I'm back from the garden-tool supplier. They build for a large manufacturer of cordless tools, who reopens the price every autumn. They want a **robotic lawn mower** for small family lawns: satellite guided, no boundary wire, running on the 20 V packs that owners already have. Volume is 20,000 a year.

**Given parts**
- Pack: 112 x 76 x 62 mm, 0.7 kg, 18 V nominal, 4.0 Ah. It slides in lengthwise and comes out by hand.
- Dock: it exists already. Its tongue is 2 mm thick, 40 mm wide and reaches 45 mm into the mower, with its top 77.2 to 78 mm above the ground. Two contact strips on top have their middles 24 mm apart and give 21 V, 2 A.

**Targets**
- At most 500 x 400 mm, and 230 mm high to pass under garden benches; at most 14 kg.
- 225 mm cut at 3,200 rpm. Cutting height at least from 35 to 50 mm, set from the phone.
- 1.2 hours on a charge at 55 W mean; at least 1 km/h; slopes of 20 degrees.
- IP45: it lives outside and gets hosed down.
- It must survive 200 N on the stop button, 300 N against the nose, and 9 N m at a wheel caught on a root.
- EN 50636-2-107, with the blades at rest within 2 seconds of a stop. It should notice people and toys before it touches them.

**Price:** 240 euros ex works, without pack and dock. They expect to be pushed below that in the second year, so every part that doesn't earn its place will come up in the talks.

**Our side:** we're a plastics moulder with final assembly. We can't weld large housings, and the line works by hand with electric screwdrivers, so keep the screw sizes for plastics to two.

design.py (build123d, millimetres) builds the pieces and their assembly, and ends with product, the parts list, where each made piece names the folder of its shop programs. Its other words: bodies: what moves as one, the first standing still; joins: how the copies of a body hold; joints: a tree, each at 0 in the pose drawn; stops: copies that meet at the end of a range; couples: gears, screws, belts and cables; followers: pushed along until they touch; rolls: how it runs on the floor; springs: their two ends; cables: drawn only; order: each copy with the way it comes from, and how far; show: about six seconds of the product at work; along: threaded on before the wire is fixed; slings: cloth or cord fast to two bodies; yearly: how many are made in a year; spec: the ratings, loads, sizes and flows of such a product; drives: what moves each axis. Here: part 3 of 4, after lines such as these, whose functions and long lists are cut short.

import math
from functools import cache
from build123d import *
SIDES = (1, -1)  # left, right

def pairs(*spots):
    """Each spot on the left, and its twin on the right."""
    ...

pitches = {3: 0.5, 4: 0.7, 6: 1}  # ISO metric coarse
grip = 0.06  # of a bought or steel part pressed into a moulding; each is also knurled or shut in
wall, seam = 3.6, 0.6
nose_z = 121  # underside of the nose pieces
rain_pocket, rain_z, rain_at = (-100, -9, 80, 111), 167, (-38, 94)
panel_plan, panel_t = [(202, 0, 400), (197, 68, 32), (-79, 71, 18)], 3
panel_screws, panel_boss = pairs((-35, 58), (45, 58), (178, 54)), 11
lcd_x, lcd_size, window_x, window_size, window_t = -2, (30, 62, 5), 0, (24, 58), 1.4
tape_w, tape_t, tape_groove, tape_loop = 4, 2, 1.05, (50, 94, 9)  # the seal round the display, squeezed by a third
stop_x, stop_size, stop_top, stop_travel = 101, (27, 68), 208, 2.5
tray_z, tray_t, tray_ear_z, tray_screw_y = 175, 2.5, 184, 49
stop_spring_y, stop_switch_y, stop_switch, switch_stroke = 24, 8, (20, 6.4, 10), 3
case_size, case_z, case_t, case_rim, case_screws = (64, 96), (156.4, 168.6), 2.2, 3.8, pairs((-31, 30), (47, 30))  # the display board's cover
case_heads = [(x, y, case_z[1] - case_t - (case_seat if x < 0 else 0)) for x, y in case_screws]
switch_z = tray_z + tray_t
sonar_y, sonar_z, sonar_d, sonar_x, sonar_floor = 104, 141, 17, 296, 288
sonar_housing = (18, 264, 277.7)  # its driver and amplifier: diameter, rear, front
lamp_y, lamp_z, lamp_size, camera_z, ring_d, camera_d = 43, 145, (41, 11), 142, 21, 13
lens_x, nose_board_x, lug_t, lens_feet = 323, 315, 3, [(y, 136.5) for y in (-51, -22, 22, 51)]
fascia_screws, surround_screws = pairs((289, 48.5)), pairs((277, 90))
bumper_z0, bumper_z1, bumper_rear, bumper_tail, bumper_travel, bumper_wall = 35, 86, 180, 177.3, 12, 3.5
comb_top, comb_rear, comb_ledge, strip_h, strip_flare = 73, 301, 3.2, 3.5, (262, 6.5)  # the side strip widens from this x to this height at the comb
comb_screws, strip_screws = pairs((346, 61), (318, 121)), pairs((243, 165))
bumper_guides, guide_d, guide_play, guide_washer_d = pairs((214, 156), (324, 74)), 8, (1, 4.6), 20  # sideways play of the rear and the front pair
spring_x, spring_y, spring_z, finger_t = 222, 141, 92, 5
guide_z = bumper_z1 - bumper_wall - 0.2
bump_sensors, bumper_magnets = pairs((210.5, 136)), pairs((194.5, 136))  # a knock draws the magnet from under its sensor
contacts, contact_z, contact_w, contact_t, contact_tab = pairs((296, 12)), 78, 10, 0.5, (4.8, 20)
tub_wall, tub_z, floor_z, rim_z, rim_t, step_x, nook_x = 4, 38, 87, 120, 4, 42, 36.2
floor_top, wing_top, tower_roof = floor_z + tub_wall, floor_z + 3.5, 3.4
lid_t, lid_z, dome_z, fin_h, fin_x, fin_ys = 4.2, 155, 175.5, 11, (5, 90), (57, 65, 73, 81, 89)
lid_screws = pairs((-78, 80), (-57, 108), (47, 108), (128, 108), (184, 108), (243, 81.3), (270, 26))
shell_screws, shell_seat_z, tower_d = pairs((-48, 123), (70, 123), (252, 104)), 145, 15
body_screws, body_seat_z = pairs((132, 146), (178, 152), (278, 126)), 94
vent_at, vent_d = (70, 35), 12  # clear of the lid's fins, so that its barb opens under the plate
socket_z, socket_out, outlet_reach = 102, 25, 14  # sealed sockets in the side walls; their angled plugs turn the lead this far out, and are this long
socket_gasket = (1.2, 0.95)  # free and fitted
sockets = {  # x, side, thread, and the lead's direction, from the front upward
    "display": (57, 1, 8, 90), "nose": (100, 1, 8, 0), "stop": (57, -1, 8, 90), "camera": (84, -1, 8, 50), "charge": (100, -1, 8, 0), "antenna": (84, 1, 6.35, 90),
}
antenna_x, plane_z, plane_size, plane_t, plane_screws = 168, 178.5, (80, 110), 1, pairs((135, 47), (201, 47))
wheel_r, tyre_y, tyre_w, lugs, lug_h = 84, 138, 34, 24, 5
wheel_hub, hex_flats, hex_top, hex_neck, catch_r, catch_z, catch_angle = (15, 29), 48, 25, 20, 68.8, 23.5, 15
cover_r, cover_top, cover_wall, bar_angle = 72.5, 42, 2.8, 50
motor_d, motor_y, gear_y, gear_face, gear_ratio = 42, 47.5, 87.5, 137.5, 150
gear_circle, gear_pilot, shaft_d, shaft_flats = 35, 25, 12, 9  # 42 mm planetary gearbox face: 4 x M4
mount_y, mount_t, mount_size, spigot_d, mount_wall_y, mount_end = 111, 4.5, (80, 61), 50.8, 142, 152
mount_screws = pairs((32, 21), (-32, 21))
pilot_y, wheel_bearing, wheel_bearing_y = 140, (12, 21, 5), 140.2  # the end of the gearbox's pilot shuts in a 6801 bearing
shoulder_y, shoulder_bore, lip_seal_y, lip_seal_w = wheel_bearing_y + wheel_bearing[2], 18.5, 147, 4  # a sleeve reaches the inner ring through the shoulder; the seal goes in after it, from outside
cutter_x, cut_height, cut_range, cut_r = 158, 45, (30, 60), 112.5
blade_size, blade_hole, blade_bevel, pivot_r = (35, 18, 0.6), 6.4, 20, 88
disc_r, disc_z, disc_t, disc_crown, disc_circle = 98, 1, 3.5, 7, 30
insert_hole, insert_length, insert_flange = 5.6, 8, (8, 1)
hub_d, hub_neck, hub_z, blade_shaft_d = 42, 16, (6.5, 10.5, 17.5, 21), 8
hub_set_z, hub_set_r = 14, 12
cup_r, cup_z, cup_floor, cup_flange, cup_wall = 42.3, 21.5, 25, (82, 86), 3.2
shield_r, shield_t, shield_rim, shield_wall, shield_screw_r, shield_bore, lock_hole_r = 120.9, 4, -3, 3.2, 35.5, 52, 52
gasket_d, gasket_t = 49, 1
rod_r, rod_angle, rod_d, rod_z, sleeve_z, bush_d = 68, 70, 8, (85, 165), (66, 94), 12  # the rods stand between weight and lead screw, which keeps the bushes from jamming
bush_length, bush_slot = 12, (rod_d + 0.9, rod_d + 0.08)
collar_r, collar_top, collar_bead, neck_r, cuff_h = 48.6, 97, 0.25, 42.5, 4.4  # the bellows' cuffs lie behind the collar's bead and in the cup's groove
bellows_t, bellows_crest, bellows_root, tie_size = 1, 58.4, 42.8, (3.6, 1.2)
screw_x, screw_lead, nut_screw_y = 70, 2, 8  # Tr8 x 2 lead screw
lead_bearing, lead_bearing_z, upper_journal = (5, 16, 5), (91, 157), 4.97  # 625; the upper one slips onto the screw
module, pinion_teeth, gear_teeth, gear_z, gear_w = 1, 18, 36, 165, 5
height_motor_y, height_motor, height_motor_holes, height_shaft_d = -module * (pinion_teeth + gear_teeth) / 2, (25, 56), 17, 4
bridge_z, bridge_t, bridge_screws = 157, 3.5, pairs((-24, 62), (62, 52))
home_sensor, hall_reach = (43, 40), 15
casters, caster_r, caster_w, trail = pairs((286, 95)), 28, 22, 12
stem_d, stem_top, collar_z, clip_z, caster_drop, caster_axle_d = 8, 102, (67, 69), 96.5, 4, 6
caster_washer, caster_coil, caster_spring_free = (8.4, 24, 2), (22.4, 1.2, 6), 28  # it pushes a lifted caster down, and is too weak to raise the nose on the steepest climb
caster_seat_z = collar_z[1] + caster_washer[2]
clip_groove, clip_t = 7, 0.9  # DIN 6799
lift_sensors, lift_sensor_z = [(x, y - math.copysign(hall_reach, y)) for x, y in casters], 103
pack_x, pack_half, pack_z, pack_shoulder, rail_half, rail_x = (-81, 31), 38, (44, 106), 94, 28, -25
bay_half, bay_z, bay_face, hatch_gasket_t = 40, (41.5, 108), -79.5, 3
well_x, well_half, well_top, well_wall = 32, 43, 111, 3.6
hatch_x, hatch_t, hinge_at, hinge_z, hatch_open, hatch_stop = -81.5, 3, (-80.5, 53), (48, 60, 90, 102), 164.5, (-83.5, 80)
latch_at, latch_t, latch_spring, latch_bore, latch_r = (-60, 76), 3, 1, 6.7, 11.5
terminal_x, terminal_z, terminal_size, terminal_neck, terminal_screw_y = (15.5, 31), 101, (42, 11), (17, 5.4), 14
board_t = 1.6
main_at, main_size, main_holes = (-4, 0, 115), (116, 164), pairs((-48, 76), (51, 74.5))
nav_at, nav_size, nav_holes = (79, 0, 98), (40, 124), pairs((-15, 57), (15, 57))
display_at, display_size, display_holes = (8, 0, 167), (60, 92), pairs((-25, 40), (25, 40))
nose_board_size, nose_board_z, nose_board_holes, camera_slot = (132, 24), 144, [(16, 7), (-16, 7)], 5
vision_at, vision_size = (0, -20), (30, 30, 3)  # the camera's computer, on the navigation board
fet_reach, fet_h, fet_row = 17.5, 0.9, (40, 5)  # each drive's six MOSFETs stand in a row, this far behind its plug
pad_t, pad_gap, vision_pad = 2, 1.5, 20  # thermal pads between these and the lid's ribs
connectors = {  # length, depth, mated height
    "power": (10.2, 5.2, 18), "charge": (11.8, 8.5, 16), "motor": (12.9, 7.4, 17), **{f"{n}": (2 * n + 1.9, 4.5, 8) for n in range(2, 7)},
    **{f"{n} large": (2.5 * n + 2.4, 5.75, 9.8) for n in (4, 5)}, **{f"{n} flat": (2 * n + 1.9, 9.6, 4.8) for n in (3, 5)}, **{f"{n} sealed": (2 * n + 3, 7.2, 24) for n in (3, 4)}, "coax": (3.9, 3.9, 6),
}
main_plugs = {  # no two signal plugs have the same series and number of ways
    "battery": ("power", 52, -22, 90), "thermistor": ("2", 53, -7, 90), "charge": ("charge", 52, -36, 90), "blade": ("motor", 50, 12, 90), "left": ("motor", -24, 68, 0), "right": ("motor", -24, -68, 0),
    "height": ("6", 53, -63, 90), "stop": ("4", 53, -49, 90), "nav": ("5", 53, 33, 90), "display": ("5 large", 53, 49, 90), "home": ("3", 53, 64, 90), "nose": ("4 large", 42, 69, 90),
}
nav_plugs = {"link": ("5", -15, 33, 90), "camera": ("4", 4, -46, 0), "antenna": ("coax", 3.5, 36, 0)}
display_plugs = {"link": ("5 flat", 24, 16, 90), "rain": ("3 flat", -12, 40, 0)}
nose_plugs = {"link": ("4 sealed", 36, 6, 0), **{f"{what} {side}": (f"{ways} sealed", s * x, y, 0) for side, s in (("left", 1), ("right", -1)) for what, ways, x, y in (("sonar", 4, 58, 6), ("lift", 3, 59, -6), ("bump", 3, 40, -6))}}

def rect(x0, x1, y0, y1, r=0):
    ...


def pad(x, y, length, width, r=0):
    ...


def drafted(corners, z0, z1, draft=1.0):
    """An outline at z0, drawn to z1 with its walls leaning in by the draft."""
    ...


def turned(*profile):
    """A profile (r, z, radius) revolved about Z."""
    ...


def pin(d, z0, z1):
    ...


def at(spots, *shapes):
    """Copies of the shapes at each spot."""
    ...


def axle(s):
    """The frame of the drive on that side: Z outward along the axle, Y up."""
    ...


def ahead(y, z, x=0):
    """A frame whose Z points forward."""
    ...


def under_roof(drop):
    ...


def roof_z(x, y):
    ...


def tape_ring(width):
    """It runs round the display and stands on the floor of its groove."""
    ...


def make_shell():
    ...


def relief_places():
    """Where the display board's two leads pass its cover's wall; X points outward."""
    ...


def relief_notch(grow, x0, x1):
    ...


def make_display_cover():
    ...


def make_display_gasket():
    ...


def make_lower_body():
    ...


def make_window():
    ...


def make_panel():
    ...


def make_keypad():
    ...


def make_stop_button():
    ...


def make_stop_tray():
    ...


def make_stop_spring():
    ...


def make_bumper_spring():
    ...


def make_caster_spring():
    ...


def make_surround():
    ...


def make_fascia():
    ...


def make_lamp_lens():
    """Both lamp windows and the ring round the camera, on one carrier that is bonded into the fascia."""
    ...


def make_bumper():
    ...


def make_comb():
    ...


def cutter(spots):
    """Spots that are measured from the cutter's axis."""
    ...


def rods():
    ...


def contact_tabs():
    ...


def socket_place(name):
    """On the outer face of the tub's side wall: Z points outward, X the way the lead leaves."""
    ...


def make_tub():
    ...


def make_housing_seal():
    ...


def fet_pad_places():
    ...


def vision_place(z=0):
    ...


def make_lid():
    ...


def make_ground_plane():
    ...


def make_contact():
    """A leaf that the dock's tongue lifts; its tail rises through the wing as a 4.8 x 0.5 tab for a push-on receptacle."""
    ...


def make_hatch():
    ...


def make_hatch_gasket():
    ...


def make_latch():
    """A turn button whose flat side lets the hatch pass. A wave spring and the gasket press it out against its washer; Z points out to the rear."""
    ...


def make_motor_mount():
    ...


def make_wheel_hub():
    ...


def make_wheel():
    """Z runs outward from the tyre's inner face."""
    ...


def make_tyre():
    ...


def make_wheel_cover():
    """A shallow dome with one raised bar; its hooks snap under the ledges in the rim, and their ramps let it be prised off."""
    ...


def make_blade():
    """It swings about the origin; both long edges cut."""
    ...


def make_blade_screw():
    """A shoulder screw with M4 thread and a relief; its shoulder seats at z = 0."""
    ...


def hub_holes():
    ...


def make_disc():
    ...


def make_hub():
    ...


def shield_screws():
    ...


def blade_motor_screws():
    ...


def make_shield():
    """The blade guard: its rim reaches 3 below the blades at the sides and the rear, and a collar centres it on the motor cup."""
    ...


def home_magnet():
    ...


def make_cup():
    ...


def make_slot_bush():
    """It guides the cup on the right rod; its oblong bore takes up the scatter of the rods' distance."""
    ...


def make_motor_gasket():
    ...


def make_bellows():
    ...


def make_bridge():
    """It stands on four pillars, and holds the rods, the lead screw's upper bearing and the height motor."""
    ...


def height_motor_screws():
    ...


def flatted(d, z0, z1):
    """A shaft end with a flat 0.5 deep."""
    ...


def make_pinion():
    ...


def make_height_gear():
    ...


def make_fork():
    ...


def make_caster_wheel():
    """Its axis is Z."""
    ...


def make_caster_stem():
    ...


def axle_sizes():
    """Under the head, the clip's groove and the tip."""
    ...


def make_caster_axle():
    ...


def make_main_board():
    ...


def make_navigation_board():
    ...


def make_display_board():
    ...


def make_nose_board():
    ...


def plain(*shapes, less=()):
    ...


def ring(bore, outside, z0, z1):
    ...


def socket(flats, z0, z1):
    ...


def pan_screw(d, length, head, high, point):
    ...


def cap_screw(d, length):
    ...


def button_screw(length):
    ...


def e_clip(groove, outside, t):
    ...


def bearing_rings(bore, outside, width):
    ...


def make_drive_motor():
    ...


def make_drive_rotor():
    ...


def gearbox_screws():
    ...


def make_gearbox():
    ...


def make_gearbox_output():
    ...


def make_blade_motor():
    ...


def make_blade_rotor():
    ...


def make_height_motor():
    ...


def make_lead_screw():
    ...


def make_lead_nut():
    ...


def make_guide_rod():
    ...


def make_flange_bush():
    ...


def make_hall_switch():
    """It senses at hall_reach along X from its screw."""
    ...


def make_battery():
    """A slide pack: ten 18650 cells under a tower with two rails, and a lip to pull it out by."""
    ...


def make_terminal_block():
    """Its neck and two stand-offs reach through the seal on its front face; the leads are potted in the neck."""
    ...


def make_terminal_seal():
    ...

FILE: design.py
def make_connector(kind):
    """A keyed header with its plug and the plug's latch; it stands on z = 0."""
    long, deep, high = connectors[kind]
    return plain(drafted(pad(0, 0, long, deep), 0, 0.65 * high, 0), drafted(pad(0, 0, long - 1.2, deep - 1.2), 0, high, 0), drafted(pad(0, deep / 2, 2.4, 1.2), 0.3 * high, 0.9 * high, 0))


def make_socket(d):
    """It is put through the wall from inside, where its flange bears on a gasket; the flat on its thread faces X."""
    return plain(pin(d + 3, -tub_wall - 2.5, -tub_wall - socket_gasket[1]), pin(d, -tub_wall - 12, -tub_wall), flatted(d, -tub_wall, 11))


def make_socket_gasket(d):
    free, fitted = socket_gasket
    return ring(d, d + 3, -tub_wall - fitted, free - fitted - tub_wall)


def make_socket_nut(d):
    return plain(socket(d + 2, 0, 2.5), less=[pin(d, 0, 2.5)])


def make_angled_plug(d):
    return plain(pin(d + 2, 4, 14), pin(d + 1, 14, socket_out + 4), Plane.YZ * Pos(0, socket_out) * pin(d - 1, 0, outlet_reach), less=[pin(d, 4, 11)])


def make_strain_relief():
    return plain(relief_notch(0.1, -1.2, case_rim + 1.2), relief_notch(0.8, -1.2, -0.2), relief_notch(0.8, case_rim + 0.1, case_rim + 1.2), less=[Plane.YZ * pin(3.2, -2, case_rim + 2)])


def make_receptacle():
    """A flag: its lead leaves toward -Y."""
    return plain(drafted(rect(-1.8, 1.8, -10, 3.6, 0.6), 0, 9, 0), less=[drafted(pad(0, 0, contact_t - 0.04, contact_tab[0] + 0.1), 0, 8, 0)])


def make_insert():
    return plain(pin(insert_hole + grip, 0, insert_length), pin(insert_flange[0], insert_length, insert_length + insert_flange[1]), less=[pin(4, 0, insert_length + insert_flange[1])])


def make_sonar():
    d, rear, front = sonar_housing
    return plain(turned((0, rear - sonar_x), (d / 2, rear - sonar_x, 1), (d / 2, front - sonar_x), (7, front - sonar_x), (7, 0.4, 0.5), (0, 0.4)))


def make_tie(r):
    """It is drawn tight on a cuff with this bore."""
    return ring(2 * (r + bellows_t) - 0.2, 2 * (r + bellows_t + tie_size[1]) - 0.2, 0, tie_size[0])


def make_vent():
    return plain(turned((1.5, -lid_t - 2), (vent_d / 2 - 0.4, -lid_t - 2), (vent_d / 2 + 1.5, -lid_t), (vent_d / 2 + 0.8, -lid_t), (vent_d / 2 + 0.7, 0), (8.5, 0), (8.5, 4, 1.5), (0, 4), (0, 2), (1.5, 2)))


def make_antenna():
    with BuildPart() as p:
        add(drafted(pad(0, 0, 50, 50, 9), 0, 12, 8))
        fillet(p.edges().group_by(Axis.Z)[-1], 3)
    return p.part


def make_rain_sensor():
    return plain(turned((0, -7), (4.8, -7), (5.6, -wall - 0.1), (5.02, -wall - 0.1), (5.02, 0), (12, 0), (11, 5, 2), (0, 5.5)), *at(pairs((0, 3.5)), pin(3, 4, 9)))


def make_camera():
    back = nose_board_x + board_t
    return plain(drafted(pad(0, 0, 16, 16, 1), back, lens_x - 2.4, 0), turned((0, back), (camera_d / 2, back), (camera_d / 2, 335), (4, 335.5), (3.5, 334.8), (0, 335.6)))


# ================================================================ Assembly
def stand(spots, z, turn=0):
    """Places that face up; a screw there goes down."""
    return [Location((x, y, z), (0, 0, turn)) for x, y in spots]


def hang(spots, z):
    """Places that face down; a screw there goes up."""
    return [Location((x, y, z), (180, 0, 0)) for x, y in spots]


def on(frames, places):
    return [frame * place for frame in frames for place in places]


FLIP = Location((0, 0, 0), (180, 0, 0))
drives = [axle(s) for s in SIDES]
wheels = on(drives, [Pos(0, 0, tyre_y)])
cutter_axis, carriage = Pos(cutter_x, 0, 0), Pos(cutter_x, 0, cut_height)
swivels = stand(casters, 0, 180)
caster_axles = on(swivels, [Location((-trail, 0, caster_r), (90, 0, 0))])
blade_places = [carriage * Rot(0, 0, a) * Pos(pivot_r, 0, 0) for a in (0, 120, 240)]
latch_frame = Plane((bay_face, *latch_at), x_dir=(0, -1, 0), z_dir=(-1, 0, 0)).location
board_frames = {"main": Pos(main_at), "nav": Pos(nav_at), "display": Pos(display_at), "nose": ahead(0, nose_board_z, nose_board_x)}
board_plugs = {"main": main_plugs, "nav": nav_plugs, "display": display_plugs, "nose": nose_plugs}
stop_switches, stop_springs = pairs((stop_x, stop_switch_y)), pairs((stop_x, stop_spring_y))
harness = [name for name in sockets if name != "antenna"]
terminal_faces = [ahead(s * terminal_screw_y, terminal_z, well_x + well_wall + 0.1) for s in SIDES]


def plug_place(board_name, name):
    """Connectors stand on top of main and navigation board, and on the back of the other two."""
    _, x, y, angle = board_plugs[board_name][name]
    return board_frames[board_name] * (Location((x, y, board_t), (0, 0, angle)) if board_name in ("main", "nav") else Location((x, y, 0), (0, 0, angle)) * FLIP)


def plugs_of(kind):
    return [(b, name) for b, plugs in board_plugs.items() for name, plug in plugs.items() if plug[0] == kind]


if __name__ == "__main__":
    screw, small_screw, m3x8 = pan_screw(4.2, 13, 8, 3.5, True), pan_screw(2.9, 9.5, 5.5, 2.4, True), pan_screw(3, 8, 5.6, 2.4, False)
    wheel_hub_piece, sleeve = make_wheel_hub(), ring(13.6, sonar_d + 0.4, -9, 0)
    m4x10, gear_screw, wheel_screw = button_screw(10), cap_screw(4, 12), cap_screw(6, 16)
    wheel_inner, wheel_outer = bearing_rings(*wheel_bearing)
    lead_inner, lead_outer = bearing_rings(*lead_bearing)
    wheel, tyre, cover, mount, blade, blade_screw = make_wheel(), make_tyre(), make_wheel_cover(), make_motor_mount(), make_blade(), make_blade_screw()
    motor, rotor, gearbox, output = make_drive_motor(), make_drive_rotor(), make_gearbox(), make_gearbox_output()
    fork, caster_wheel, stem, caster_axle, flange_bush = make_fork(), make_caster_wheel(), make_caster_stem(), make_caster_axle(), make_flange_bush()
    rod, contact, hall_switch, receptacle, strain_relief = make_guide_rod(), make_contact(), make_hall_switch(), make_receptacle(), make_strain_relief()
    harness_socket, harness_gasket, harness_nut, harness_plug, m3x10 = make_socket(8), make_socket_gasket(8), make_socket_nut(8), make_angled_plug(8), pan_screw(3, 10, 5.6, 2.4, False)
    fet_pad, thrust_washer, caster_spring = plain(drafted(pad(0, 0, *fet_row), 0, pad_t, 0)), ring(*caster_washer[:2], 0, caster_washer[2]), make_caster_spring()
    lip_seal, o_ring = ring(shaft_d - 0.2, wheel_bearing[1] + 0.1, 0, lip_seal_w), plain(Solid.make_torus(26.5, 1))
    screw_seal, wheel_washer, guide_washer, insert = ring(4.05, 7.2, 0, 1), ring(6.4, 30, 0, 2), ring(4.5, guide_washer_d, 0, 1), make_insert()
    guide_bush, bush_zs = ring(rod_d + 0.05, bush_d + 0.04, 0, bush_length), (sleeve_z[0], sleeve_z[1] - bush_length)
    slot_bush, magnet, small_magnet = make_slot_bush(), plain(pin(5, 0, 2)), plain(pin(4, 0, 2))
    stem_clip, axle_clip = e_clip(clip_groove, 14, clip_t), e_clip(5, 11, 0.7)
    bumper_spring, stop_spring = make_bumper_spring(), make_stop_spring()
    switch = plain(drafted(pad(0, 0, *stop_switch[:2]), 0, stop_switch[2], 0), less=[Pos(3, 0) * pin(3.1, 3, stop_switch[2])])
    plunger = plain(Pos(3, 0) * pin(3, 3 + switch_stroke, stop_switch[2] + 3.5))
    sonar = make_sonar()
    connector = {kind: make_connector(kind) for kind in connectors}
    seats = lambda kind: [plug_place(*plug) * connector[kind] for plug in plugs_of(kind)]

    assembly = Compound(children=[
        Location() * make_tub(),  # Tub-1
        Location() * make_housing_seal(),  # Housing seal-1
        Location() * make_lid(),  # Lid-1
        *[place * screw for place in stand(lid_screws, rim_z + lid_t)],  # Lid screw
        *[place * fet_pad for place in fet_pad_places()],  # Bridge thermal pad
        vision_place(vision_size[2]) * plain(drafted(pad(0, 0, vision_pad, vision_pad), 0, pad_t, 0)),  # Vision thermal pad-1
        *[socket_place(name) * harness_socket for name in harness],  # Harness socket
        *[socket_place(name) * harness_gasket for name in harness],  # Harness socket gasket
        *[socket_place(name) * harness_nut for name in harness],  # Harness socket nut
        *[socket_place(name) * harness_plug for name in harness],  # Harness plug
        socket_place("antenna") * make_socket(sockets["antenna"][2]),  # Antenna socket-1
        socket_place("antenna") * make_socket_gasket(sockets["antenna"][2]),  # Antenna socket gasket-1
        socket_place("antenna") * make_socket_nut(sockets["antenna"][2]),  # Antenna socket nut-1
        socket_place("antenna") * make_angled_plug(sockets["antenna"][2]),  # Antenna plug-1
        Location((*vent_at, lid_z)) * make_vent(),  # Vent-1
        Location((antenna_x, 0, plane_z)) * make_ground_plane(),  # Ground plane-1
        *[place * m3x8 for place in stand(plane_screws, plane_z + plane_t)],  # Ground plane screw, thread lock
        Location((antenna_x, 0, plane_z + plane_t)) * make_antenna(),  # Antenna-1
        Location() * make_lower_body(),  # Lower body-1
        *[place * screw for place in hang(body_screws, body_seat_z - tower_roof)],  # Body screw
        Location() * make_shell(),  # Shell-1
        *[place * screw for place in hang(shell_screws, shell_seat_z - tower_roof)],  # Shell screw
        Location((*rain_at, rain_z)) * make_rain_sensor(),  # Rain sensor-1
        Location() * plain(tape_ring(tape_w) & under_roof(panel_t + 0.3 + tape_groove - tape_t)),  # Display seal-1
        Location() * make_panel(),  # Roof panel-1
        *[hang([spot], roof_z(*spot) - panel_boss - 2.5)[0] * small_screw for spot in panel_screws],  # Panel screw
        Location() * make_window(),  # Display window-1
        Location() * make_keypad(),  # Keypad-1
        Location() * make_stop_button(),  # Stop button-1
        Location() * make_stop_tray(),  # Stop tray-1
        *[place * small_screw for place in hang(pairs((stop_x, tray_screw_y)), tray_ear_z - tray_t)],  # Tray screw
        *[place * stop_spring for place in stand(stop_springs, switch_z)],  # Stop spring
        *[place * switch for place in stand(stop_switches, switch_z)],  # Stop switch
        *[place * plunger for place in stand(stop_switches, switch_z)],  # Stop switch plunger
        Location() * make_surround(),  # Nose surround-1
        *[ahead(s * sonar_y, sonar_z, sonar_x) * sonar for s in SIDES],  # Ultrasonic sensor
        *[ahead(s * sonar_y, sonar_z, sonar_x) * sleeve for s in SIDES],  # Sensor sleeve
        Location() * make_fascia(),  # Fascia-1
        Location() * make_lamp_lens(),  # Lamp lens-1
        ahead(0, camera_z) * make_camera(),  # Camera-1
        ahead(0, camera_z, lens_x - 1) * plain(Solid.make_torus(camera_d / 2 + 0.75, 0.75)),  # Camera O-ring-1
        *[place * small_screw for place in stand(fascia_screws + surround_screws, nose_z + lug_t)],  # Nose screw
        Location() * make_bumper(),  # Bumper-1
        Location() * make_comb(),  # Comb-1
        *[place * screw for place in hang(comb_screws + strip_screws, comb_top - comb_ledge)],  # Comb screw
        *[place * guide_washer for place in hang(bumper_guides, guide_z)],  # Bumper washer
        *[place * screw for place in hang(bumper_guides, guide_z - 1)],  # Bumper screw
        *[ahead(s * spring_y, spring_z, spring_x) * bumper_spring for s in SIDES],  # Bumper spring

        *[place * magnet for place in stand(bumper_magnets, bumper_z1 - 2)],  # Bumper magnet
        *[place * hall_switch for place in stand(bump_sensors, wing_top, 180)],  # Bump sensor
        *[place * small_screw for place in stand(bump_sensors, wing_top + 3.5)],  # Bump sensor screw
        *[place * contact for place in stand(contacts, contact_z)],  # Charging contact
        *[place * small_screw for place in hang(contacts, contact_z - contact_t)],  # Contact screw
        *[place * receptacle for place in stand(contact_tabs(), wing_top)],  # Contact receptacle
        *[place * mount for place in drives],  # Motor mount
        *[place * o_ring for place in on(drives, [Pos(0, 0, mount_y - 1.4)])],  # Mount O-ring
        *[place * screw for place in on(drives, stand(mount_screws, mount_y + mount_t))],  # Mount screw
        *[place * motor for place in drives],  # Drive motor
        *[place * rotor for place in drives],  # Drive rotor
        *[place * gearbox for place in drives],  # Gearbox
        *[place * output for place in drives],  # Gearbox output
        *[place * screw_seal for place in on(drives, stand(gearbox_screws(), mount_wall_y))],  # Screw seal
        *[place * gear_screw for place in on(drives, stand(gearbox_screws(), mount_wall_y + 1))],  # Gearbox screw, thread lock
        *[place * wheel_inner for place in on(drives, [Pos(0, 0, wheel_bearing_y)])],  # Wheel bearing inner
        *[place * wheel_outer for place in on(drives, [Pos(0, 0, wheel_bearing_y)])],  # Wheel bearing outer
        *[place * lip_seal for place in on(drives, [Pos(0, 0, lip_seal_y)])],  # Shaft seal
        *[place * wheel_hub_piece for place in wheels],  # Wheel hub
        *[place * wheel for place in wheels],  # Wheel
        *[place * tyre for place in wheels],  # Tyre
        *[place * wheel_washer for place in on(wheels, [Pos(0, 0, wheel_hub[1])])],  # Wheel washer
        *[place * wheel_screw for place in on(wheels, [Pos(0, 0, wheel_hub[1] + 2)])],  # Wheel screw, thread lock
        *[place * cover for place in on(wheels, [Rot(0, 0, 180 - bar_angle)])],  # Wheel cover
        carriage * make_cup(),  # Motor cup-1
        *[carriage * Pos(*rods()[0], z) * guide_bush for z in bush_zs],  # Guide bush
        *[carriage * Pos(*rods()[1], z) * slot_bush for z in bush_zs],  # Slot bush
        *[place * rod for place in stand(cutter(rods()), rod_z[0])],  # Guide rod
        cutter_axis * make_bellows(),  # Bellows-1
        cutter_axis * Pos(0, 0, floor_top) * make_tie(collar_r),  # Lower bellows clamp-1
        carriage * Pos(0, 0, cup_flange[0] - 0.5 - tie_size[0]) * make_tie(neck_r),  # Upper bellows clamp-1
        carriage * Pos(0, 0, cup_floor - 0.9 * gasket_t) * make_motor_gasket(),  # Motor gasket-1
        carriage * make_blade_motor(),  # Blade motor-1
        carriage * make_blade_rotor(),  # Blade rotor-1
        *[place * m4x10 for place in on([carriage], hang(blade_motor_screws(), cup_z))],  # Blade motor screw, thread lock
        carriage * make_shield(),  # Shield-1
        *[place * m4x10 for place in on([carriage], hang(shield_screws(), cup_z - shield_t))],  # Shield screw, thread lock
        carriage * make_hub(),  # Hub-1
        carriage * ahead(0, hub_set_z, blade_shaft_d / 2 - 0.5 + 8) * plain(pin(4, -8, 0), less=[socket(2, -2.5, 0)]),  # Hub set screw, thread lock-1
        carriage * Pos(0, 0, hub_z[0]) * FLIP * ring(4.5, 14, 0, 1),  # Hub washer-1
        carriage * Pos(0, 0, hub_z[0] - 1) * FLIP * m4x10,  # Hub screw, thread lock-1
        carriage * make_disc(),  # Blade disc-1
        *[place * m4x10 for place in on([carriage], hang(hub_holes(), disc_crown))],  # Disc screw, thread lock
        *[place * insert for place in on(blade_places, [Pos(0, 0, disc_z)])],  # Blade insert
        *[place * blade for place in blade_places],  # Blade
        *[place * blade_screw for place in on(blade_places, [Pos(0, 0, disc_z)])],  # Blade screw, thread lock
        carriage * Pos(screw_x, 0) * make_lead_nut(),  # Lead nut-1
        *[place * m3x8 for place in on([carriage], stand(pairs((screw_x, nut_screw_y)), cup_flange[1]))],  # Nut screw, thread lock
        carriage * Pos(*home_magnet(), sleeve_z[1] - 3) * magnet,  # Home magnet-1
        cutter_axis * Pos(screw_x, 0) * make_lead_screw(),  # Lead screw-1
        *[cutter_axis * Pos(screw_x, 0, z) * lead_inner for z in lead_bearing_z],  # Lead bearing inner
        *[cutter_axis * Pos(screw_x, 0, z) * lead_outer for z in lead_bearing_z],  # Lead bearing outer
        cutter_axis * make_bridge(),  # Bridge-1
        *[place * screw for place in stand(cutter(bridge_screws), bridge_z + bridge_t)],  # Bridge screw
        cutter_axis * Pos(screw_x, height_motor_y, bridge_z) * make_height_motor(),  # Height motor-1
        cutter_axis * Pos(screw_x, height_motor_y, bridge_z) * plain(pin(height_shaft_d, -7.5, gear_z - bridge_z), flatted(height_shaft_d, gear_z - bridge_z, gear_z + gear_w - bridge_z)),  # Height motor shaft-1
        *[place * m3x8 for place in stand(cutter(height_motor_screws()), bridge_z + bridge_t)],  # Height motor screw, thread lock
        cutter_axis * Pos(screw_x, height_motor_y, gear_z) * make_pinion(),  # Pinion-1
        cutter_axis * Pos(screw_x, 0, gear_z) * make_height_gear(),  # Height gear-1
        stand(cutter([home_sensor]), bridge_z + bridge_t, 180)[0] * hall_switch,  # Home sensor-1
        stand(cutter([home_sensor]), bridge_z + bridge_t + 3.5)[0] * small_screw,  # Home sensor screw-1
        *[place * fork for place in swivels],  # Caster fork
        *[place * stem for place in swivels],  # Caster stem
        *[place * caster_wheel for place in caster_axles],  # Caster wheel
        *[place * caster_axle for place in caster_axles],  # Caster axle
        *[place * axle_clip for place in on(caster_axles, [Pos(0, 0, axle_sizes()[1] + 0.05)])],  # Axle clip
        *[place * flange_bush for place in stand(casters, wing_top) + hang(casters, caster_seat_z + 2)],  # Caster bush
        *[place * thrust_washer for place in stand(casters, collar_z[1])],  # Caster washer
        *[place * caster_spring for place in stand(casters, caster_seat_z)],  # Caster spring
        *[place * stem_clip for place in stand(casters, clip_z)],  # Stem clip
        *[place * small_magnet for place in stand(casters, stem_top - 2)],  # Stem magnet
        *[stand([spot], lift_sensor_z, 90 * s)[0] * hall_switch for spot, s in zip(lift_sensors, SIDES)],  # Lift sensor
        *[place * small_screw for place in stand(lift_sensors, lift_sensor_z + 3.5)],  # Lift sensor screw
        Location() * make_terminal_block(),  # Terminal block-1
        Location() * make_terminal_seal(),  # Terminal seal-1
        *[place * m3x10 for place in terminal_faces],  # Terminal screw
        Location() * make_battery(),  # Battery-1
        Location() * make_hatch(),  # Hatch-1
        ahead(0, 0, hatch_x) * make_hatch_gasket(),  # Hatch gasket-1
        Location((*hinge_at, hinge_z[0] + 2)) * plain(pin(3, 0, 50)),  # Hinge pin-1
        latch_frame * make_latch(),  # Latch-1
        latch_frame * Pos(0, 0, -latch_spring) * ring(6.8, 11, 0, latch_spring),  # Latch wave washer-1
        latch_frame * Pos(0, 0, latch_t) * ring(3.2, 11, 0, 1),  # Latch washer-1
        latch_frame * Pos(0, 0, latch_t + 1) * small_screw,  # Latch screw-1
        board_frames["main"] * make_main_board(),  # Main board-1
        *[place * small_screw for place in on([board_frames["main"]], stand(main_holes, board_t))],  # Main board screw
        board_frames["nav"] * make_navigation_board(),  # Navigation board-1
        *[place * small_screw for place in on([board_frames["nav"]], stand(nav_holes, board_t))],  # Navigation board screw
        vision_place() * plain(drafted(pad(0, 0, *vision_size[:2]), 0, 1.2, 0), drafted(pad(0, 0, vision_size[0] - 4, vision_size[1] - 4, 1), 1.2, vision_size[2], 0)),  # Vision module-1
        board_frames["display"] * make_display_board(),  # Display board-1
        *[place * small_screw for place in on([board_frames["display"]], hang(display_holes, 0))],  # Display board screw
        Location((lcd_x, 0, display_at[2] + board_t)) * plain(drafted(pad(0, 0, *lcd_size[:2], 1), 0, lcd_size[2], 0)),  # Display-1
        Location() * make_display_cover(),  # Display cover-1
        Location((0, 0, case_z[1])) * make_display_gasket(),  # Display gasket-1
        *[place * strain_relief for place in relief_places()],  # Strain relief
        *[hang([(x, y)], z)[0] * small_screw for x, y, z in case_heads],  # Display cover screw
        board_frames["nose"] * make_nose_board(),  # Nose board-1
        *[place * small_screw for place in on([board_frames["nose"]], hang(nose_board_holes, 0))],  # Nose board screw
        *seats("power"),  # Power connector
        *seats("charge"),  # Charge connector
        *seats("motor"),  # Motor connector
        *seats("2"),  # Two-way connector
        *seats("3"),  # Three-way connector
        *seats("4"),  # Four-way connector
        *seats("5"),  # Five-way connector
        *seats("6"),  # Six-way connector
        *seats("4 large"),  # Four-way large connector
        *seats("5 large"),  # Five-way large connector
        *seats("3 flat"),  # Three-way side connector
        *seats("5 flat"),  # Five-way side connector
        *seats("3 sealed"),  # Three-way sealed connector
        *seats("4 sealed"),  # Four-way sealed connector
        *seats("coax"),  # Antenna connector
    ])


# ================================================================ Product
def named(piece, *numbers):
    return [f"{piece}-{n}" for n in numbers]


def every(piece, count):
    return named(piece, *range(1, count + 1))


def folder(name):
    return name.split(",")[0].lower().replace(" ", "_")


def made(material, finish, **more):
    return {"material": material, "finish": finish, **more}


def unit(name, material, finish, grams, **more):
    return {"bought": name, "material": material, "finish": finish, "grams": grams, **more}


def tapped(d, spots, z0, z1, male=False):
    return [{"male": male, "d": d, "pitch": pitches[d], "from": [x, y, z0], "to": [x, y, z1]} for x, y in spots]


def fine_thread(d, pitch, z0, z1, male=False):
    return [{"male": male, "d": d, "pitch": pitch, "from": [0, 0, z0], "to": [0, 0, z1]}]


BLUE, BLACK, ORANGE, GREY = "#527f92 plastic", "#131416 plastic", "#ff5a1c plastic", "#2a2c2f plastic"
made_pieces = {
    "Tub": made("PP-GF30", GREY), "Lid": made("aluminium A380", "aluminium", threads=tapped(3, plane_screws, plane_z, plane_z - 8)),
    "Housing seal": made("silicone", "#b8442a rubber"), "Ground plane": made("galvanised steel DX51D", "zinc steel"),
    "Lower body": made("ASA", BLACK), "Shell": made("ASA", BLUE), "Roof panel": made("PC", "#1b1f22 plastic"), "Display window": made("PC", "clear"),
    "Stop button": made("ASA", "#ee2a16 plastic"), "Stop tray": made("ABS", GREY), "Stop spring": made("stainless steel 304", "stainless steel"),
    "Display cover": made("ABS", GREY), "Display gasket": made("foam", "#55585a rubber"),
    "Nose surround": made("ASA", ORANGE), "Fascia": made("PC", BLACK), "Lamp lens": made("PC", "#dfe4e2 plastic"),
    "Bumper": made("ASA", BLACK), "Comb": made("ASA", ORANGE), "Bumper spring": made("stainless steel 304", "stainless steel"), "Charging contact": made("phosphor bronze", "nickel"),
    "Motor mount": made("aluminium A380", "aluminium"), "Wheel hub": made("sintered stainless steel", "stainless steel"), "Wheel": made("PP-GF30", BLACK), "Tyre": made("TPE", "black rubber"), "Wheel cover": made("ASA", BLACK),
    "Motor cup": made("aluminium A380", "aluminium", threads=tapped(4, shield_screws(), cup_z, cup_z + 9.5)), "Motor gasket": made("rubber EPDM", "black rubber"),
    "Slot bush": made("sintered bronze", "bronze"), "Bellows": made("rubber EPDM", "black rubber"), "Shield": made("PP-GF30", BLACK),
    "Hub": made("aluminium 6061-T6", "aluminium", threads=tapped(4, hub_holes(), *hub_z[1:3]) + [{"male": False, "d": 4, "pitch": 0.7, "from": [hub_set_r, 0, hub_set_z], "to": [blade_shaft_d / 2, 0, hub_set_z]}]),
    "Blade disc": made("PA6-GF30", BLACK), "Blade": made("stainless steel 420", "stainless steel"), "Blade screw, thread lock": made("bolt steel 23MnB4", "zinc steel", threads=tapped(4, [(0, 0)], 1.2, 6, True)),
    "Bridge": made("PA6-GF30", GREY), "Pinion": made("sintered steel", "blackened steel"), "Height gear": made("sintered steel", "blackened steel"),
    "Caster fork": made("PA6-GF30", BLACK), "Caster stem": made("stainless steel 304", "stainless steel"), "Caster wheel": made("PA6", BLACK), "Caster axle": made("stainless steel 304", "stainless steel"),
    "Caster spring": made("stainless steel 304", "stainless steel"),
    "Hatch": made("ASA", BLACK), "Hatch gasket": made("foam", "#55585a rubber"), "Latch": made("PA6", ORANGE),
    **{name: made("FR4", "green") for name in ("Main board", "Navigation board", "Display board", "Nose board")},
}
GEARMOTOR = "brushless motor 42 mm, 18 V 25 W, with 150:1 planetary head, 4.5 N m, and Hall encoder"
BLADE_MOTOR = "brushless motor 57 mm, 18 V 70 W, 0.21 N m at 3200 rpm, Hall encoder, sealed shaft"
HEIGHT_MOTOR = "geared DC motor 25 mm, 18 V 3 W, 34:1, 0.1 N m, 180 rpm, with encoder and suppression capacitors"
LEAD_SCREW = "lead screw Tr8x2 with bronze flange nut"
STOP_SWITCH = "sealed microswitch IP67, normally closed, 30 V 2 A, opens at 1 mm of its 3 mm stroke, with leads"
TERMINALS = "sealed blade terminal block for the pack, 30 A, with its face seal and leads"
WAYS_IN_WORDS = {2: "Two", 3: "Three", 4: "Four", 5: "Five", 6: "Six"}
STAINLESS = made("stainless steel 304", "stainless steel")
bought_pieces = {
    **{f"{use} screw": {"bought": "TAPPING 4.2x13", **STAINLESS} for use in ("Lid", "Body", "Shell", "Comb", "Bumper", "Mount", "Bridge")},
    **{f"{use} screw": {"bought": "TAPPING 2.9x9.5", **STAINLESS} for use in ("Panel", "Tray", "Nose", "Bump sensor", "Lift sensor", "Home sensor", "Contact", "Latch", "Main board", "Navigation board", "Display board", "Display cover", "Nose board")},
    **{f"{use} screw, thread lock": {"bought": "ISO7045 M3x8"} for use in ("Nut", "Height motor")}, "Terminal screw": {"bought": "ISO7045 M3x10"}, "Ground plane screw, thread lock": {"bought": "ISO7045 M3x8", **STAINLESS},
    **{f"{use} screw, thread lock": {"bought": "ISO7380 M4x10", **STAINLESS} for use in ("Blade motor", "Hub", "Disc", "Shield")},
    "Gearbox screw, thread lock": {"bought": "ISO4762 M4x12", **STAINLESS}, "Wheel screw, thread lock": {"bought": "ISO4762 M6x16", **STAINLESS}, "Hub set screw, thread lock": {"bought": "ISO4026 M4x8", **STAINLESS},
    "Blade insert": unit("flanged heat-set insert M4, 8 long, knurl 6.3, for a 5.6 hole", "brass", "brass", 1.3, threads=tapped(4, [(0, 0)], 0, insert_length + insert_flange[1])),
    "Stem clip": {"bought": "DIN6799 7", **STAINLESS}, "Axle clip": {"bought": "DIN6799 5", **STAINLESS},
    "Hinge pin": unit("hinge pin 3 x 50, knurled at one end", "stainless steel 304", "stainless steel", 2.8), "Display seal": unit("self-adhesive closed-cell foam tape 4 x 2", "foam", "#55585a rubber", 0.4),
    "Latch wave washer": unit("wave spring 6.8 x 11, free height 1.8, 8 N at 1", "stainless spring steel 301", "stainless steel", 0.2),
    "Mount O-ring": {"bought": "ORING 51x2"}, "Camera O-ring": {"bought": "ORING 13x1.5"}, "Bumper magnet": {"bought": "MAGNET 5x2"}, "Home magnet": {"bought": "MAGNET 5x2"}, "Stem magnet": {"bought": "MAGNET 4x2"},
    **{f"{use} bearing {part}": unit(f"ball bearing {size}-2RS", "steel", "steel", grams) for use, size in (("Wheel", 6801), ("Lead", 625)) for part, grams in (("inner", 1.7), ("outer", 3.6))},
    "Wheel washer": unit("large washer 6.4 x 30 x 2", "stainless steel 304", "stainless steel", 10), "Latch washer": unit("large washer 3.2 x 11 x 1", "stainless steel 304", "stainless steel", 0.7),
    "Bumper washer": unit("large washer 4.5 x 20 x 1", "stainless steel 304", "stainless steel", 2.3), "Hub washer": unit("large washer 4.5 x 14 x 1", "stainless steel 304", "stainless steel", 1),
    "Caster washer": unit("large washer 8.4 x 24 x 2", "stainless steel 304", "stainless steel", 6.2),
    "Screw seal": unit("bonded seal washer M4, stainless with NBR lip", "stainless steel 304", "stainless steel", 0.2),
    "Shaft seal": unit("rotary shaft seal 12 x 21 x 4", "rubber NBR", "black rubber", 2),
    "Guide rod": unit("hardened and ground stainless shaft 8 h6 x 80", "stainless steel 420", "stainless steel", 31),
    "Guide bush": unit("sintered bronze bush 8 x 12 x 12", "sintered bronze", "bronze", 5), "Caster bush": unit("sintered bronze flange bush 8 x 12 x 10", "sintered bronze", "bronze", 5),
    "Lower bellows clamp": unit("cable tie 3.6 x 370", "PA6", "white plastic", 2), "Upper bellows clamp": unit("cable tie 3.6 x 370", "PA6", "white plastic", 2),
    "Drive motor": unit(GEARMOTOR, "steel", "blackened steel", 260), "Drive rotor": unit(GEARMOTOR, "steel", "steel", 80),
    "Gearbox": unit(GEARMOTOR, "steel", "steel", 270, threads=tapped(4, gearbox_screws(), gear_face, gear_face - 8)),
    "Gearbox output": unit(GEARMOTOR, "stainless steel", "steel", 240, threads=tapped(6, [(0, 0)], tyre_y + wheel_hub[1] - 0.5, tyre_y + wheel_hub[1] - 17.5)),
    "Blade motor": unit(BLADE_MOTOR, "steel", "blackened steel", 530, threads=tapped(4, blade_motor_screws(), cup_floor, cup_floor + 8)),
    "Blade rotor": unit(BLADE_MOTOR, "stainless steel", "steel", 170, threads=tapped(4, [(0, 0)], hub_z[0] + 0.5, hub_z[0] + 11.5)),
    "Height motor": unit(HEIGHT_MOTOR, "steel", "steel", 100, threads=tapped(3, [(s * height_motor_holes / 2, 0) for s in SIDES], 0, -6)), "Height motor shaft": unit(HEIGHT_MOTOR, "steel", "steel", 2),
    "Lead screw": unit(LEAD_SCREW, "stainless steel", "stainless steel", 25), "Lead nut": unit(LEAD_SCREW, "bronze", "bronze", 12, threads=tapped(3, pairs((0, nut_screw_y)), cup_flange[0], cup_flange[0] - 3.5)),
    "Battery": unit("lithium-ion battery pack 18 V 4.0 Ah (20 V max), with protection circuit and thermistor", "ABS", "#202124 plastic", 700),
    "Terminal block": unit(TERMINALS, "PA6", "black plastic", 24, threads=[{"male": False, "d": 3, "pitch": pitches[3], "from": [well_x, s * terminal_screw_y, terminal_z], "to": [well_x - 8, s * terminal_screw_y, terminal_z]} for s in SIDES]),
    "Terminal seal": unit(TERMINALS, "rubber EPDM", "black rubber", 0.3), "Contact receptacle": unit("insulated flag receptacle 4.8 x 0.5, crimped on its lead", "PA6", "red plastic", 0.8),
    "Stop switch": unit(STOP_SWITCH, "PBT", "black plastic", 4), "Stop switch plunger": unit(STOP_SWITCH, "acetal", "red plastic", 0.2),
    **{f"{use} sensor": unit("potted linear Hall sensor 5 V, IP67, with lead", "PBT", "black plastic", 5) for use in ("Bump", "Lift", "Home")},
    "Ultrasonic sensor": unit("sealed ultrasonic ranging sensor 14 mm with built-in driver and echo amplifier, 5 V, trigger and echo lines, IP67", "aluminium", "#3a2418 paint", 14), "Sensor sleeve": unit("rubber sleeve for a 14 mm sensor in a 17 mm hole", "rubber EPDM", "black rubber", 1),
    "Camera": unit("USB camera module 5 V, potted, with sealed lens and lead", "PC", "black plastic", 10),
    "Vision module": unit("vision computer module 30 x 30: RV1106 with 1 TOPS NPU, 256 MB DRAM, 8 GB eMMC, USB 2.0 high speed, 5 V 1.5 W", "FR4", "steel", 6),
    "Bridge thermal pad": unit("self-adhesive silicone thermal pad 40 x 5 x 2, 3 W/mK", "silicone", "#7f9fc4 rubber", 1.2), "Vision thermal pad": unit("self-adhesive silicone thermal pad 20 x 20 x 2, 3 W/mK", "silicone", "#7f9fc4 rubber", 2.4),
    "Rain sensor": unit("two-pin rain sensor with a snap-in rubber body", "TPE", "black plastic", 8), "Antenna": unit("active multi-band GNSS antenna 3.3 V, self-adhesive", "ASA", "black plastic", 85),
    "Display": unit("LCD module 128 x 64, 3.3 V", "glass", "#7d9484 plastic", 22), "Keypad": unit("self-adhesive membrane keypad, five keys", "PET", "#474d52 plastic", 6),
    "Strain relief": unit("slide-in strain relief, moulded on its lead", "TPE", "black rubber", 0.6), "Vent": unit("snap-in membrane vent with a sealing rubber body, for a 12 mm hole", "rubber EPDM", "grey rubber", 2),
    "Harness socket": unit("M8 panel socket, rear mounting, 6 ways, 2 A a way, IP67, with leads", "brass", "nickel", 9, threads=fine_thread(8, 1, 11, 0, True)),
    "Harness socket gasket": unit("rubber sealing washer 8 x 11 x 1.2", "rubber EPDM", "black rubber", 0.1),
    "Harness socket nut": unit("panel nut M8 x 1", "brass", "nickel", 0.8, threads=fine_thread(8, 1, 0, 2.5)),
    "Harness plug": unit("M8 angled plug, 6 ways, IP67, moulded on its lead", "TPU", "black plastic", 9, threads=fine_thread(8, 1, 4, 11)),
    "Antenna socket": unit("sealed SMA bulkhead jack, IP67, with MMCX lead", "brass", "nickel", 6, threads=fine_thread(6.35, 0.706, 11, 0, True)),
    "Antenna socket gasket": unit("rubber sealing washer 6.35 x 9.35 x 1.2", "rubber EPDM", "black rubber", 0.1),
    "Antenna socket nut": unit("SMA panel nut 1/4-36", "brass", "nickel", 0.5, threads=fine_thread(6.35, 0.706, 0, 2.5)),
    "Antenna plug": unit("sealed SMA angled plug, on the antenna's lead", "brass", "nickel", 6, threads=fine_thread(6.35, 0.706, 4, 11)),
    "Power connector": unit("XT30 board plug with socket, 15 A, 30 A peak", "PA6", "yellow plastic", 3), "Charge connector": unit("JST VH header with plug, 3 ways, 10 A", "PA6", "white plastic", 2),
    "Motor connector": unit("Micro-Fit header with plug, 8 ways, 8 A", "PA6", "black plastic", 3), "Antenna connector": unit("MMCX jack with plug", "brass", "gold", 0.5),
    **{f"{WAYS_IN_WORDS[n]}-way connector": unit(f"JST PH header with plug, {n} ways", "PA6", "white plastic", n / 8) for n in range(2, 7)},
    **{f"{WAYS_IN_WORDS[n]}-way large connector": unit(f"JST XH header with plug, {n} ways", "PA6", "white plastic", n / 5) for n in (4, 5)},
    **{f"{WAYS_IN_WORDS[n]}-way side connector": unit(f"JST PH side-entry header with plug, {n} ways", "PA6", "white plastic", n / 8) for n in (3, 5)},
    **{f"{WAYS_IN_WORDS[n]}-way sealed connector": unit(f"JST JWPF waterproof header with plug, {n} ways, IPX7", "PBT", "white plastic", n / 2) for n in (3, 4)},
}
connector_names = {"power": "Power connector", "charge": "Charge connector", "motor": "Motor connector", "coax": "Antenna connector",
                   **{f"{n}{kind}": f"{word}-way{name} connector" for n, word in WAYS_IN_WORDS.items() for kind, name in (("", ""), (" large", " large"), (" flat", " side"), (" sealed", " sealed"))}}
board_names = {"main": "Main board-1", "nav": "Navigation board-1", "display": "Display board-1", "nose": "Nose board-1"}


def connectors_on(board_name):
    return [f"{connector_names[kind]}-{k}" for kind in connectors for k, plug in enumerate(plugs_of(kind), 1) if plug[0] == board_name]


X, Y, Z = [1, 0, 0], [0, 1, 0], [0, 0, 1]
BACK, DOWN = [-1, 0, 0], [0, 0, -1]
HANDS = [(1, "left", 1), (2, "right", -1)]  # copy number, name, sign of y


def put(copies, way, travel, **more):
    return {"put": [copies] if isinstance(copies, str) else copies, "from": way, "travel": travel, **more}


def group(name, first, *steps):
    return {"group": name, "steps": [{"put": [first] if isinstance(first, str) else first}, *steps]}


def board_group(name, *more):
    way = {"main": Z, "nav": Z, "display": DOWN, "nose": BACK}[name]
    return group(f"{name} board", board_names[name], put(connectors_on(name), way, 20), *more)


def drive_steps(n, side, s):
    out, inward, four = [0, s, 0], [0, -s, 0], range(4 * n - 3, 4 * n + 1)
    return [group(f"{side} drive", f"Motor mount-{n}", put([f"Wheel bearing inner-{n}", f"Wheel bearing outer-{n}"], inward, 50),
                  put([f"{part}-{n}" for part in ("Drive motor", "Drive rotor", "Gearbox", "Gearbox output")], inward, 75), put(named("Screw seal", *four), out, 15), put(named("Gearbox screw, thread lock", *four), out, 30),
                  put(f"Shaft seal-{n}", out, 25), put(f"Mount O-ring-{n}", inward, 70)),
            put(f"@{side} drive", out, 90), put(named("Mount screw", *four), out, 40)]


def caster_steps(n, side, s):
    return [group(f"{side} caster", f"Caster fork-{n}", put(f"Caster stem-{n}", Z, 15), put(f"Stem magnet-{n}", Z, 10), put(f"Caster wheel-{n}", DOWN, 45), put(f"Caster axle-{n}", [0, -1, 0], 45), put(f"Axle clip-{n}", X, 25)),
            put(f"Caster spring-{n}", DOWN, 60), put(f"Caster washer-{n}", DOWN, 45), put(f"@{side} caster", DOWN, 75), put(f"Stem clip-{n}", BACK, 9, path=[[-9, 0, 0], [0, 0, 60]])]


def socket_copies(part):
    return {"antenna": f"Antenna {part}-1", **{name: f"Harness {part}-{k}" for k, name in enumerate(harness, 1)}}


def socket_axis(name, way):
    """`way` is 1 for outward, -1 for inward."""
    return [round(way * v, 4) for v in Plane(socket_place(name)).z_dir]


def socket_steps():
    """Each socket takes its gasket, goes through the wall from inside, and gets its nut."""
    return [step for name in sockets for step in (
        group(f"{name} socket", socket_copies("socket")[name], put(socket_copies("socket gasket")[name], socket_axis(name, 1), 20)),
        put(f"@{name} socket", socket_axis(name, -1), 15.3), put(socket_copies("socket nut")[name], socket_axis(name, 1), 14))]


def wheel_steps(n, side, s):
    out = [0, s, 0]
    return [group(f"{side} wheel", f"Wheel-{n}", {"put": [f"Tyre-{n}"], "in_place": "poured"}),  # the tyre is injected round the wheel
            put(f"Wheel hub-{n}", out, 25), put(f"@{side} wheel", out, 50), put(f"Wheel washer-{n}", out, 20), put(f"Wheel screw, thread lock-{n}", out, 35), put(f"Wheel cover-{n}", out, 25)]


order = [  # the leads inside are plugged in before the lid goes on, and none passes through it; leads are no steps here
    {"put": ["Tub-1"]}, put(named("Caster bush", 1, 2), Z, 70), put(named("Caster bush", 3, 4), DOWN, 45),
    put(["Terminal block-1", "Terminal seal-1"], BACK, 130), put(every("Terminal screw", 2), X, 15), *socket_steps(),
    put("Bellows-1", Z, 75), {"put": ["Lower bellows clamp-1"], "in_place": "tied"},
    *drive_steps(*HANDS[0]), *drive_steps(*HANDS[1]),
    group("lead screw", ["Lead screw-1", "Lead nut-1"], put(["Lead bearing inner-1", "Lead bearing outer-1"], DOWN, 10)),
    put("@lead screw", Z, 75), put(every("Guide rod", 2), Z, 80),  # a slotted sleeve pushes the bearing home by its outer ring
    group("cutter", "Motor cup-1", put(["Guide bush-2", "Slot bush-2"], Z, 35), put(["Guide bush-1", "Slot bush-1"], DOWN, 60), put("Home magnet-1", Z, 10),
          put("Motor gasket-1", Z, 80), put(["Blade motor-1", "Blade rotor-1"], Z, 95), put(every("Blade motor screw, thread lock", 4), DOWN, 25),
          put("Hub-1", DOWN, 20), put("Hub set screw, thread lock-1", X, 60), put("Hub washer-1", DOWN, 10), put("Hub screw, thread lock-1", DOWN, 15)),
    put("@cutter", Z, 125), put(every("Nut screw, thread lock", 2), Z, 50), {"put": ["Upper bellows clamp-1"], "in_place": "tied"},
    group("bridge", "Bridge-1", put(["Lead bearing inner-2", "Lead bearing outer-2"], DOWN, 15), put(["Height motor-1", "Height motor shaft-1"], DOWN, 20), put(every("Height motor screw, thread lock", 2), Z, 20),
          put("Pinion-1", Z, 10), put("Home sensor-1", Z, 10), put("Home sensor screw-1", Z, 15)),
    put("@bridge", Z, 75), put(every("Bridge screw", 4), Z, 25), put("Height gear-1", Z, 10),
    board_group("main"), put("@main board", Z, 60), put(every("Main board screw", 4), Z, 65),
    board_group("nav", put("Vision module-1", Z, 10)), put("@nav board", Z, 75), put(every("Navigation board screw", 4), Z, 85),
    put("Housing seal-1", Z, 60),
    group("lid", "Lid-1", put(every("Bridge thermal pad", 3), DOWN, 10), put("Vision thermal pad-1", DOWN, 10), put("Vent-1", Z, 30), put("Ground plane-1", Z, 10), put(every("Ground plane screw, thread lock", 4), Z, 15), put("Antenna-1", Z, 10)),
    put("@lid", Z, 75), put(every("Lid screw", len(lid_screws)), Z, 85),
    put(every("Bump sensor", 2), Z, 105), put(every("Bump sensor screw", 2), Z, 110), put(every("Bumper spring", 2), DOWN, 60),
    group("bumper", "Bumper-1", put("Comb-1", DOWN, 60), put(every("Comb screw", 6), DOWN, 50), put(every("Bumper magnet", 2), Z, 15)),
    put("@bumper", DOWN, 60), put(every("Bumper washer", 4), DOWN, 50), put(every("Bumper screw", 4), DOWN, 62), put(every("Charging contact", 2), DOWN, 70), put(every("Contact screw", 2), DOWN, 60), put(every("Contact receptacle", 2), Z, 40),
    *caster_steps(*HANDS[0]), *caster_steps(*HANDS[1]), put(every("Lift sensor", 2), Z, 90), put(every("Lift sensor screw", 2), Z, 95),
    put("Lower body-1", Z, 155), put(every("Body screw", len(body_screws)), DOWN, 105),
    board_group("nose", put("Camera-1", X, 10), put("Camera O-ring-1", X, 20)), group("fascia", "Fascia-1", put("Lamp lens-1", BACK, 55), put("@nose board", BACK, 55), put(every("Nose board screw", 2), BACK, 42)),
    put("@fascia", Z, 75), put(named("Nose screw", 1, 2), Z, 80),
    group("surround", "Nose surround-1", put(every("Sensor sleeve", 2), X, 60), put(every("Ultrasonic sensor", 2), BACK, 40)), put("@surround", X, 105), put(named("Nose screw", 3, 4), Z, 80),
    group("stop", "Stop tray-1", put([*every("Stop switch", 2), *every("Stop switch plunger", 2)], Z, 15), put(every("Stop spring", 2), Z, 15)),
    group("panel", "Roof panel-1", put("Display window-1", Z, 35), put("Keypad-1", Z, 40), put("Stop button-1", DOWN, 50), put("@stop", DOWN, 45), put(every("Tray screw", 2), DOWN, 35)),
    board_group("display", put("Display-1", Z, 10)), group("display cover", "Display cover-1", put(every("Strain relief", 2), Z, 12), put("Display gasket-1", Z, 10)),
    group("shell", "Shell-1", put("Rain sensor-1", Z, 45), put("Display seal-1", Z, 30), put("@panel", Z, 45), put(every("Panel screw", 6), DOWN, 85), put("@display board", DOWN, 65), put(every("Display board screw", 4), DOWN, 70),
          put("@display cover", DOWN, 65), put(every("Display cover screw", 4), DOWN, 70)),
    put("@shell", Z, 90), put(every("Shell screw", 6), DOWN, 160), *(put(copy, socket_axis(name, 1), 12) for name, copy in socket_copies("plug").items()),
    put("Shield-1", DOWN, 70), put(every("Shield screw, thread lock", 4), DOWN, 80),
    group("disc", "Blade disc-1", put(every("Blade insert", 3), Z, 12), put(every("Blade", 3), DOWN, 10), put(every("Blade screw, thread lock", 3), DOWN, 12)),
    put("@disc", DOWN, 60), put(every("Disc screw, thread lock", 3), DOWN, 65),
    *wheel_steps(*HANDS[0]), *wheel_steps(*HANDS[1]),
    put("Battery-1", BACK, 125), group("hatch", "Hatch-1", put("Hatch gasket-1", X, 12)), put("@hatch", BACK, 15), put("Hinge pin-1", DOWN, 105),
    put("Latch wave washer-1", BACK, 12), put("Latch-1", BACK, 12), put("Latch washer-1", BACK, 12), put("Latch screw-1", BACK, 16),
]


def hinge(name, parent, place, axis, **more):
    return {"name": name, "type": "hinge", "on": parent, "moves": name, "at": list(place), "axis": axis, **more}


def slide(name, place, axis, travel, **more):
    return {"name": name, "type": "slide", "on": "chassis", "moves": name, "at": list(place), "axis": axis, "range": travel, **more}


bodies = {
    "chassis": ["Tub-1"],
    "cutting height": ["Motor cup-1", *every("Guide bush", 2), *every("Slot bush", 2), "Upper bellows clamp-1", "Motor gasket-1", "Blade motor-1", *every("Blade motor screw, thread lock", 4), "Shield-1", *every("Shield screw, thread lock", 4), "Lead nut-1", *every("Nut screw, thread lock", 2), "Home magnet-1"],
    "blade disc": ["Blade rotor-1", "Hub-1", "Hub set screw, thread lock-1", "Hub washer-1", "Hub screw, thread lock-1", "Blade disc-1", *every("Disc screw, thread lock", 3), *every("Blade insert", 3), *every("Blade screw, thread lock", 3)],
    **{f"blade {n}": [f"Blade-{n}"] for n in (1, 2, 3)},
    "lead screw": ["Lead screw-1", *every("Lead bearing inner", 2), "Height gear-1"], "height motor": ["Height motor shaft-1", "Pinion-1"],
    "bumper": ["Bumper-1", "Comb-1", *every("Comb screw", 6), *every("Bumper magnet", 2)], "stop button": ["Stop button-1"],
    "latch": ["Latch-1"], "hatch": ["Hatch-1", "Hatch gasket-1", "Hinge pin-1"], "battery": ["Battery-1"],
}
joints = [
    slide("cutting height", (cutter_x, 0, cut_height), Z, [h - cut_height for h in cut_range]),
    hinge("lead screw", "chassis", (cutter_x + screw_x, 0, gear_z), Z), hinge("height motor", "chassis", (cutter_x + screw_x, height_motor_y, gear_z), Z),
    hinge("blade disc", "cutting height", (cutter_x, 0, cut_height), Z),
    *(hinge(f"blade {n}", "blade disc", place.position, Z, slack=True) for n, place in enumerate(blade_places, 1)),
    slide("bumper", (*bumper_guides[0], bumper_z1), X, [-bumper_travel, 0]),  # a knock on one corner also swings it by a degree
    slide("stop button", (stop_x, 0, stop_top), Z, [-stop_travel, 0]),
    hinge("latch", "chassis", (bay_face, *latch_at), X, holds_by=["Latch wave washer-1", "Latch-1"]),
    hinge("hatch", "chassis", (*hinge_at, hinge_z[0]), DOWN, range=[0, hatch_open], after={"latch": 180}, holds_by=["Latch-1", "Hatch-1"]),
    slide("battery", (0, 0, pack_z[0]), BACK, [0, 120], after={"latch": 180, "hatch": hatch_open}, comes_out=True),  # the shut hatch keeps it on its terminals
]
joins = [
    *([f"Caster bush-{n}", "Tub-1", "press"] for n in range(1, 5)), ["Lead bearing outer-1", "Tub-1", "press"], ["Lead bearing outer-2", "Bridge-1", "press"],
    ["Lead bearing inner-1", "Lead screw-1", "press"],  # a push fit against the screw's shoulder
    ["Lead bearing inner-2", "Lead screw-1", "glue"],  # a slip fit with retaining compound: the bridge goes on without force through the balls
    ["Height gear-1", "Lead screw-1", "glue"], ["Pinion-1", "Height motor shaft-1", "glue"],  # retaining compound; the flats carry the torque
    *([f"Blade insert-{n}", "Blade disc-1", "press"] for n in (1, 2, 3)),  # knurled, and melted in
    ["Home magnet-1", "Motor cup-1", "glue"],
    ["Lower bellows clamp-1", "Bellows-1", "clamp"], ["Upper bellows clamp-1", "Bellows-1", "clamp"],
    ["Vent-1", "Lid-1", "snap"], ["Antenna-1", "Ground plane-1", "glue"], ["Rain sensor-1", "Shell-1", "snap"], ["Display seal-1", "Shell-1", "glue"], ["Keypad-1", "Roof panel-1", "glue"], ["Display window-1", "Roof panel-1", "glue"],
    ["Lamp lens-1", "Fascia-1", "glue"], ["Camera-1", "Nose board-1", "glue"], ["Hatch gasket-1", "Hatch-1", "glue"], ["Hinge pin-1", "Hatch-1", "press"], ["Display-1", "Display board-1", "solder"],
    ["Display gasket-1", "Display cover-1", "glue"], ["Vision module-1", "Navigation board-1", "solder"], *([copy, "Lid-1", "glue"] for copy in [*every("Bridge thermal pad", 3), "Vision thermal pad-1"]),
    *([copy, board_names[b], "solder"] for b in board_names for copy in connectors_on(b)),
]
couples = [
    {"follows": "lead screw", "drive": "cutting height", "ratio": -360 / screw_lead, "between": ["Lead screw-1", "Lead nut-1"], "unit": True},
    {"follows": "height motor", "drive": "lead screw", "ratio": -gear_teeth / pinion_teeth, "between": ["Pinion-1", "Height gear-1"]},
]
stops = [
    {"joint": "cutting height", "at": cut_range[0] - cut_height, "between": ["Motor cup-1", "Tub-1"]}, {"joint": "cutting height", "at": cut_range[1] - cut_height, "between": ["Motor cup-1", "Bridge-1"]},
    *({"joint": "bumper", "at": end, "between": ["Bumper-1", "Tub-1"]} for end in (0, -bumper_travel)),
    {"joint": "stop button", "at": 0, "between": ["Stop button-1", "Roof panel-1"]}, {"joint": "stop button", "at": -stop_travel, "between": ["Stop button-1", "Stop tray-1"]},
    {"joint": "hatch", "at": 0, "between": ["Hatch-1", "Tub-1"]}, {"joint": "hatch", "at": hatch_open, "between": ["Hatch-1", "Tub-1"]}, {"joint": "battery", "at": 0, "between": ["Battery-1", "Terminal block-1"]},
]
springs, motors = [], [
    {"joint": "blade disc", "by": ["Blade motor-1", "Blade rotor-1"], "rated": 0.21, "peak": 0.37, "speed": 3200 * 6},
    {"joint": "cutting height", "by": ["Height motor-1", "Height motor shaft-1"], "rated": 100, "peak": 200, "speed": 3},
]
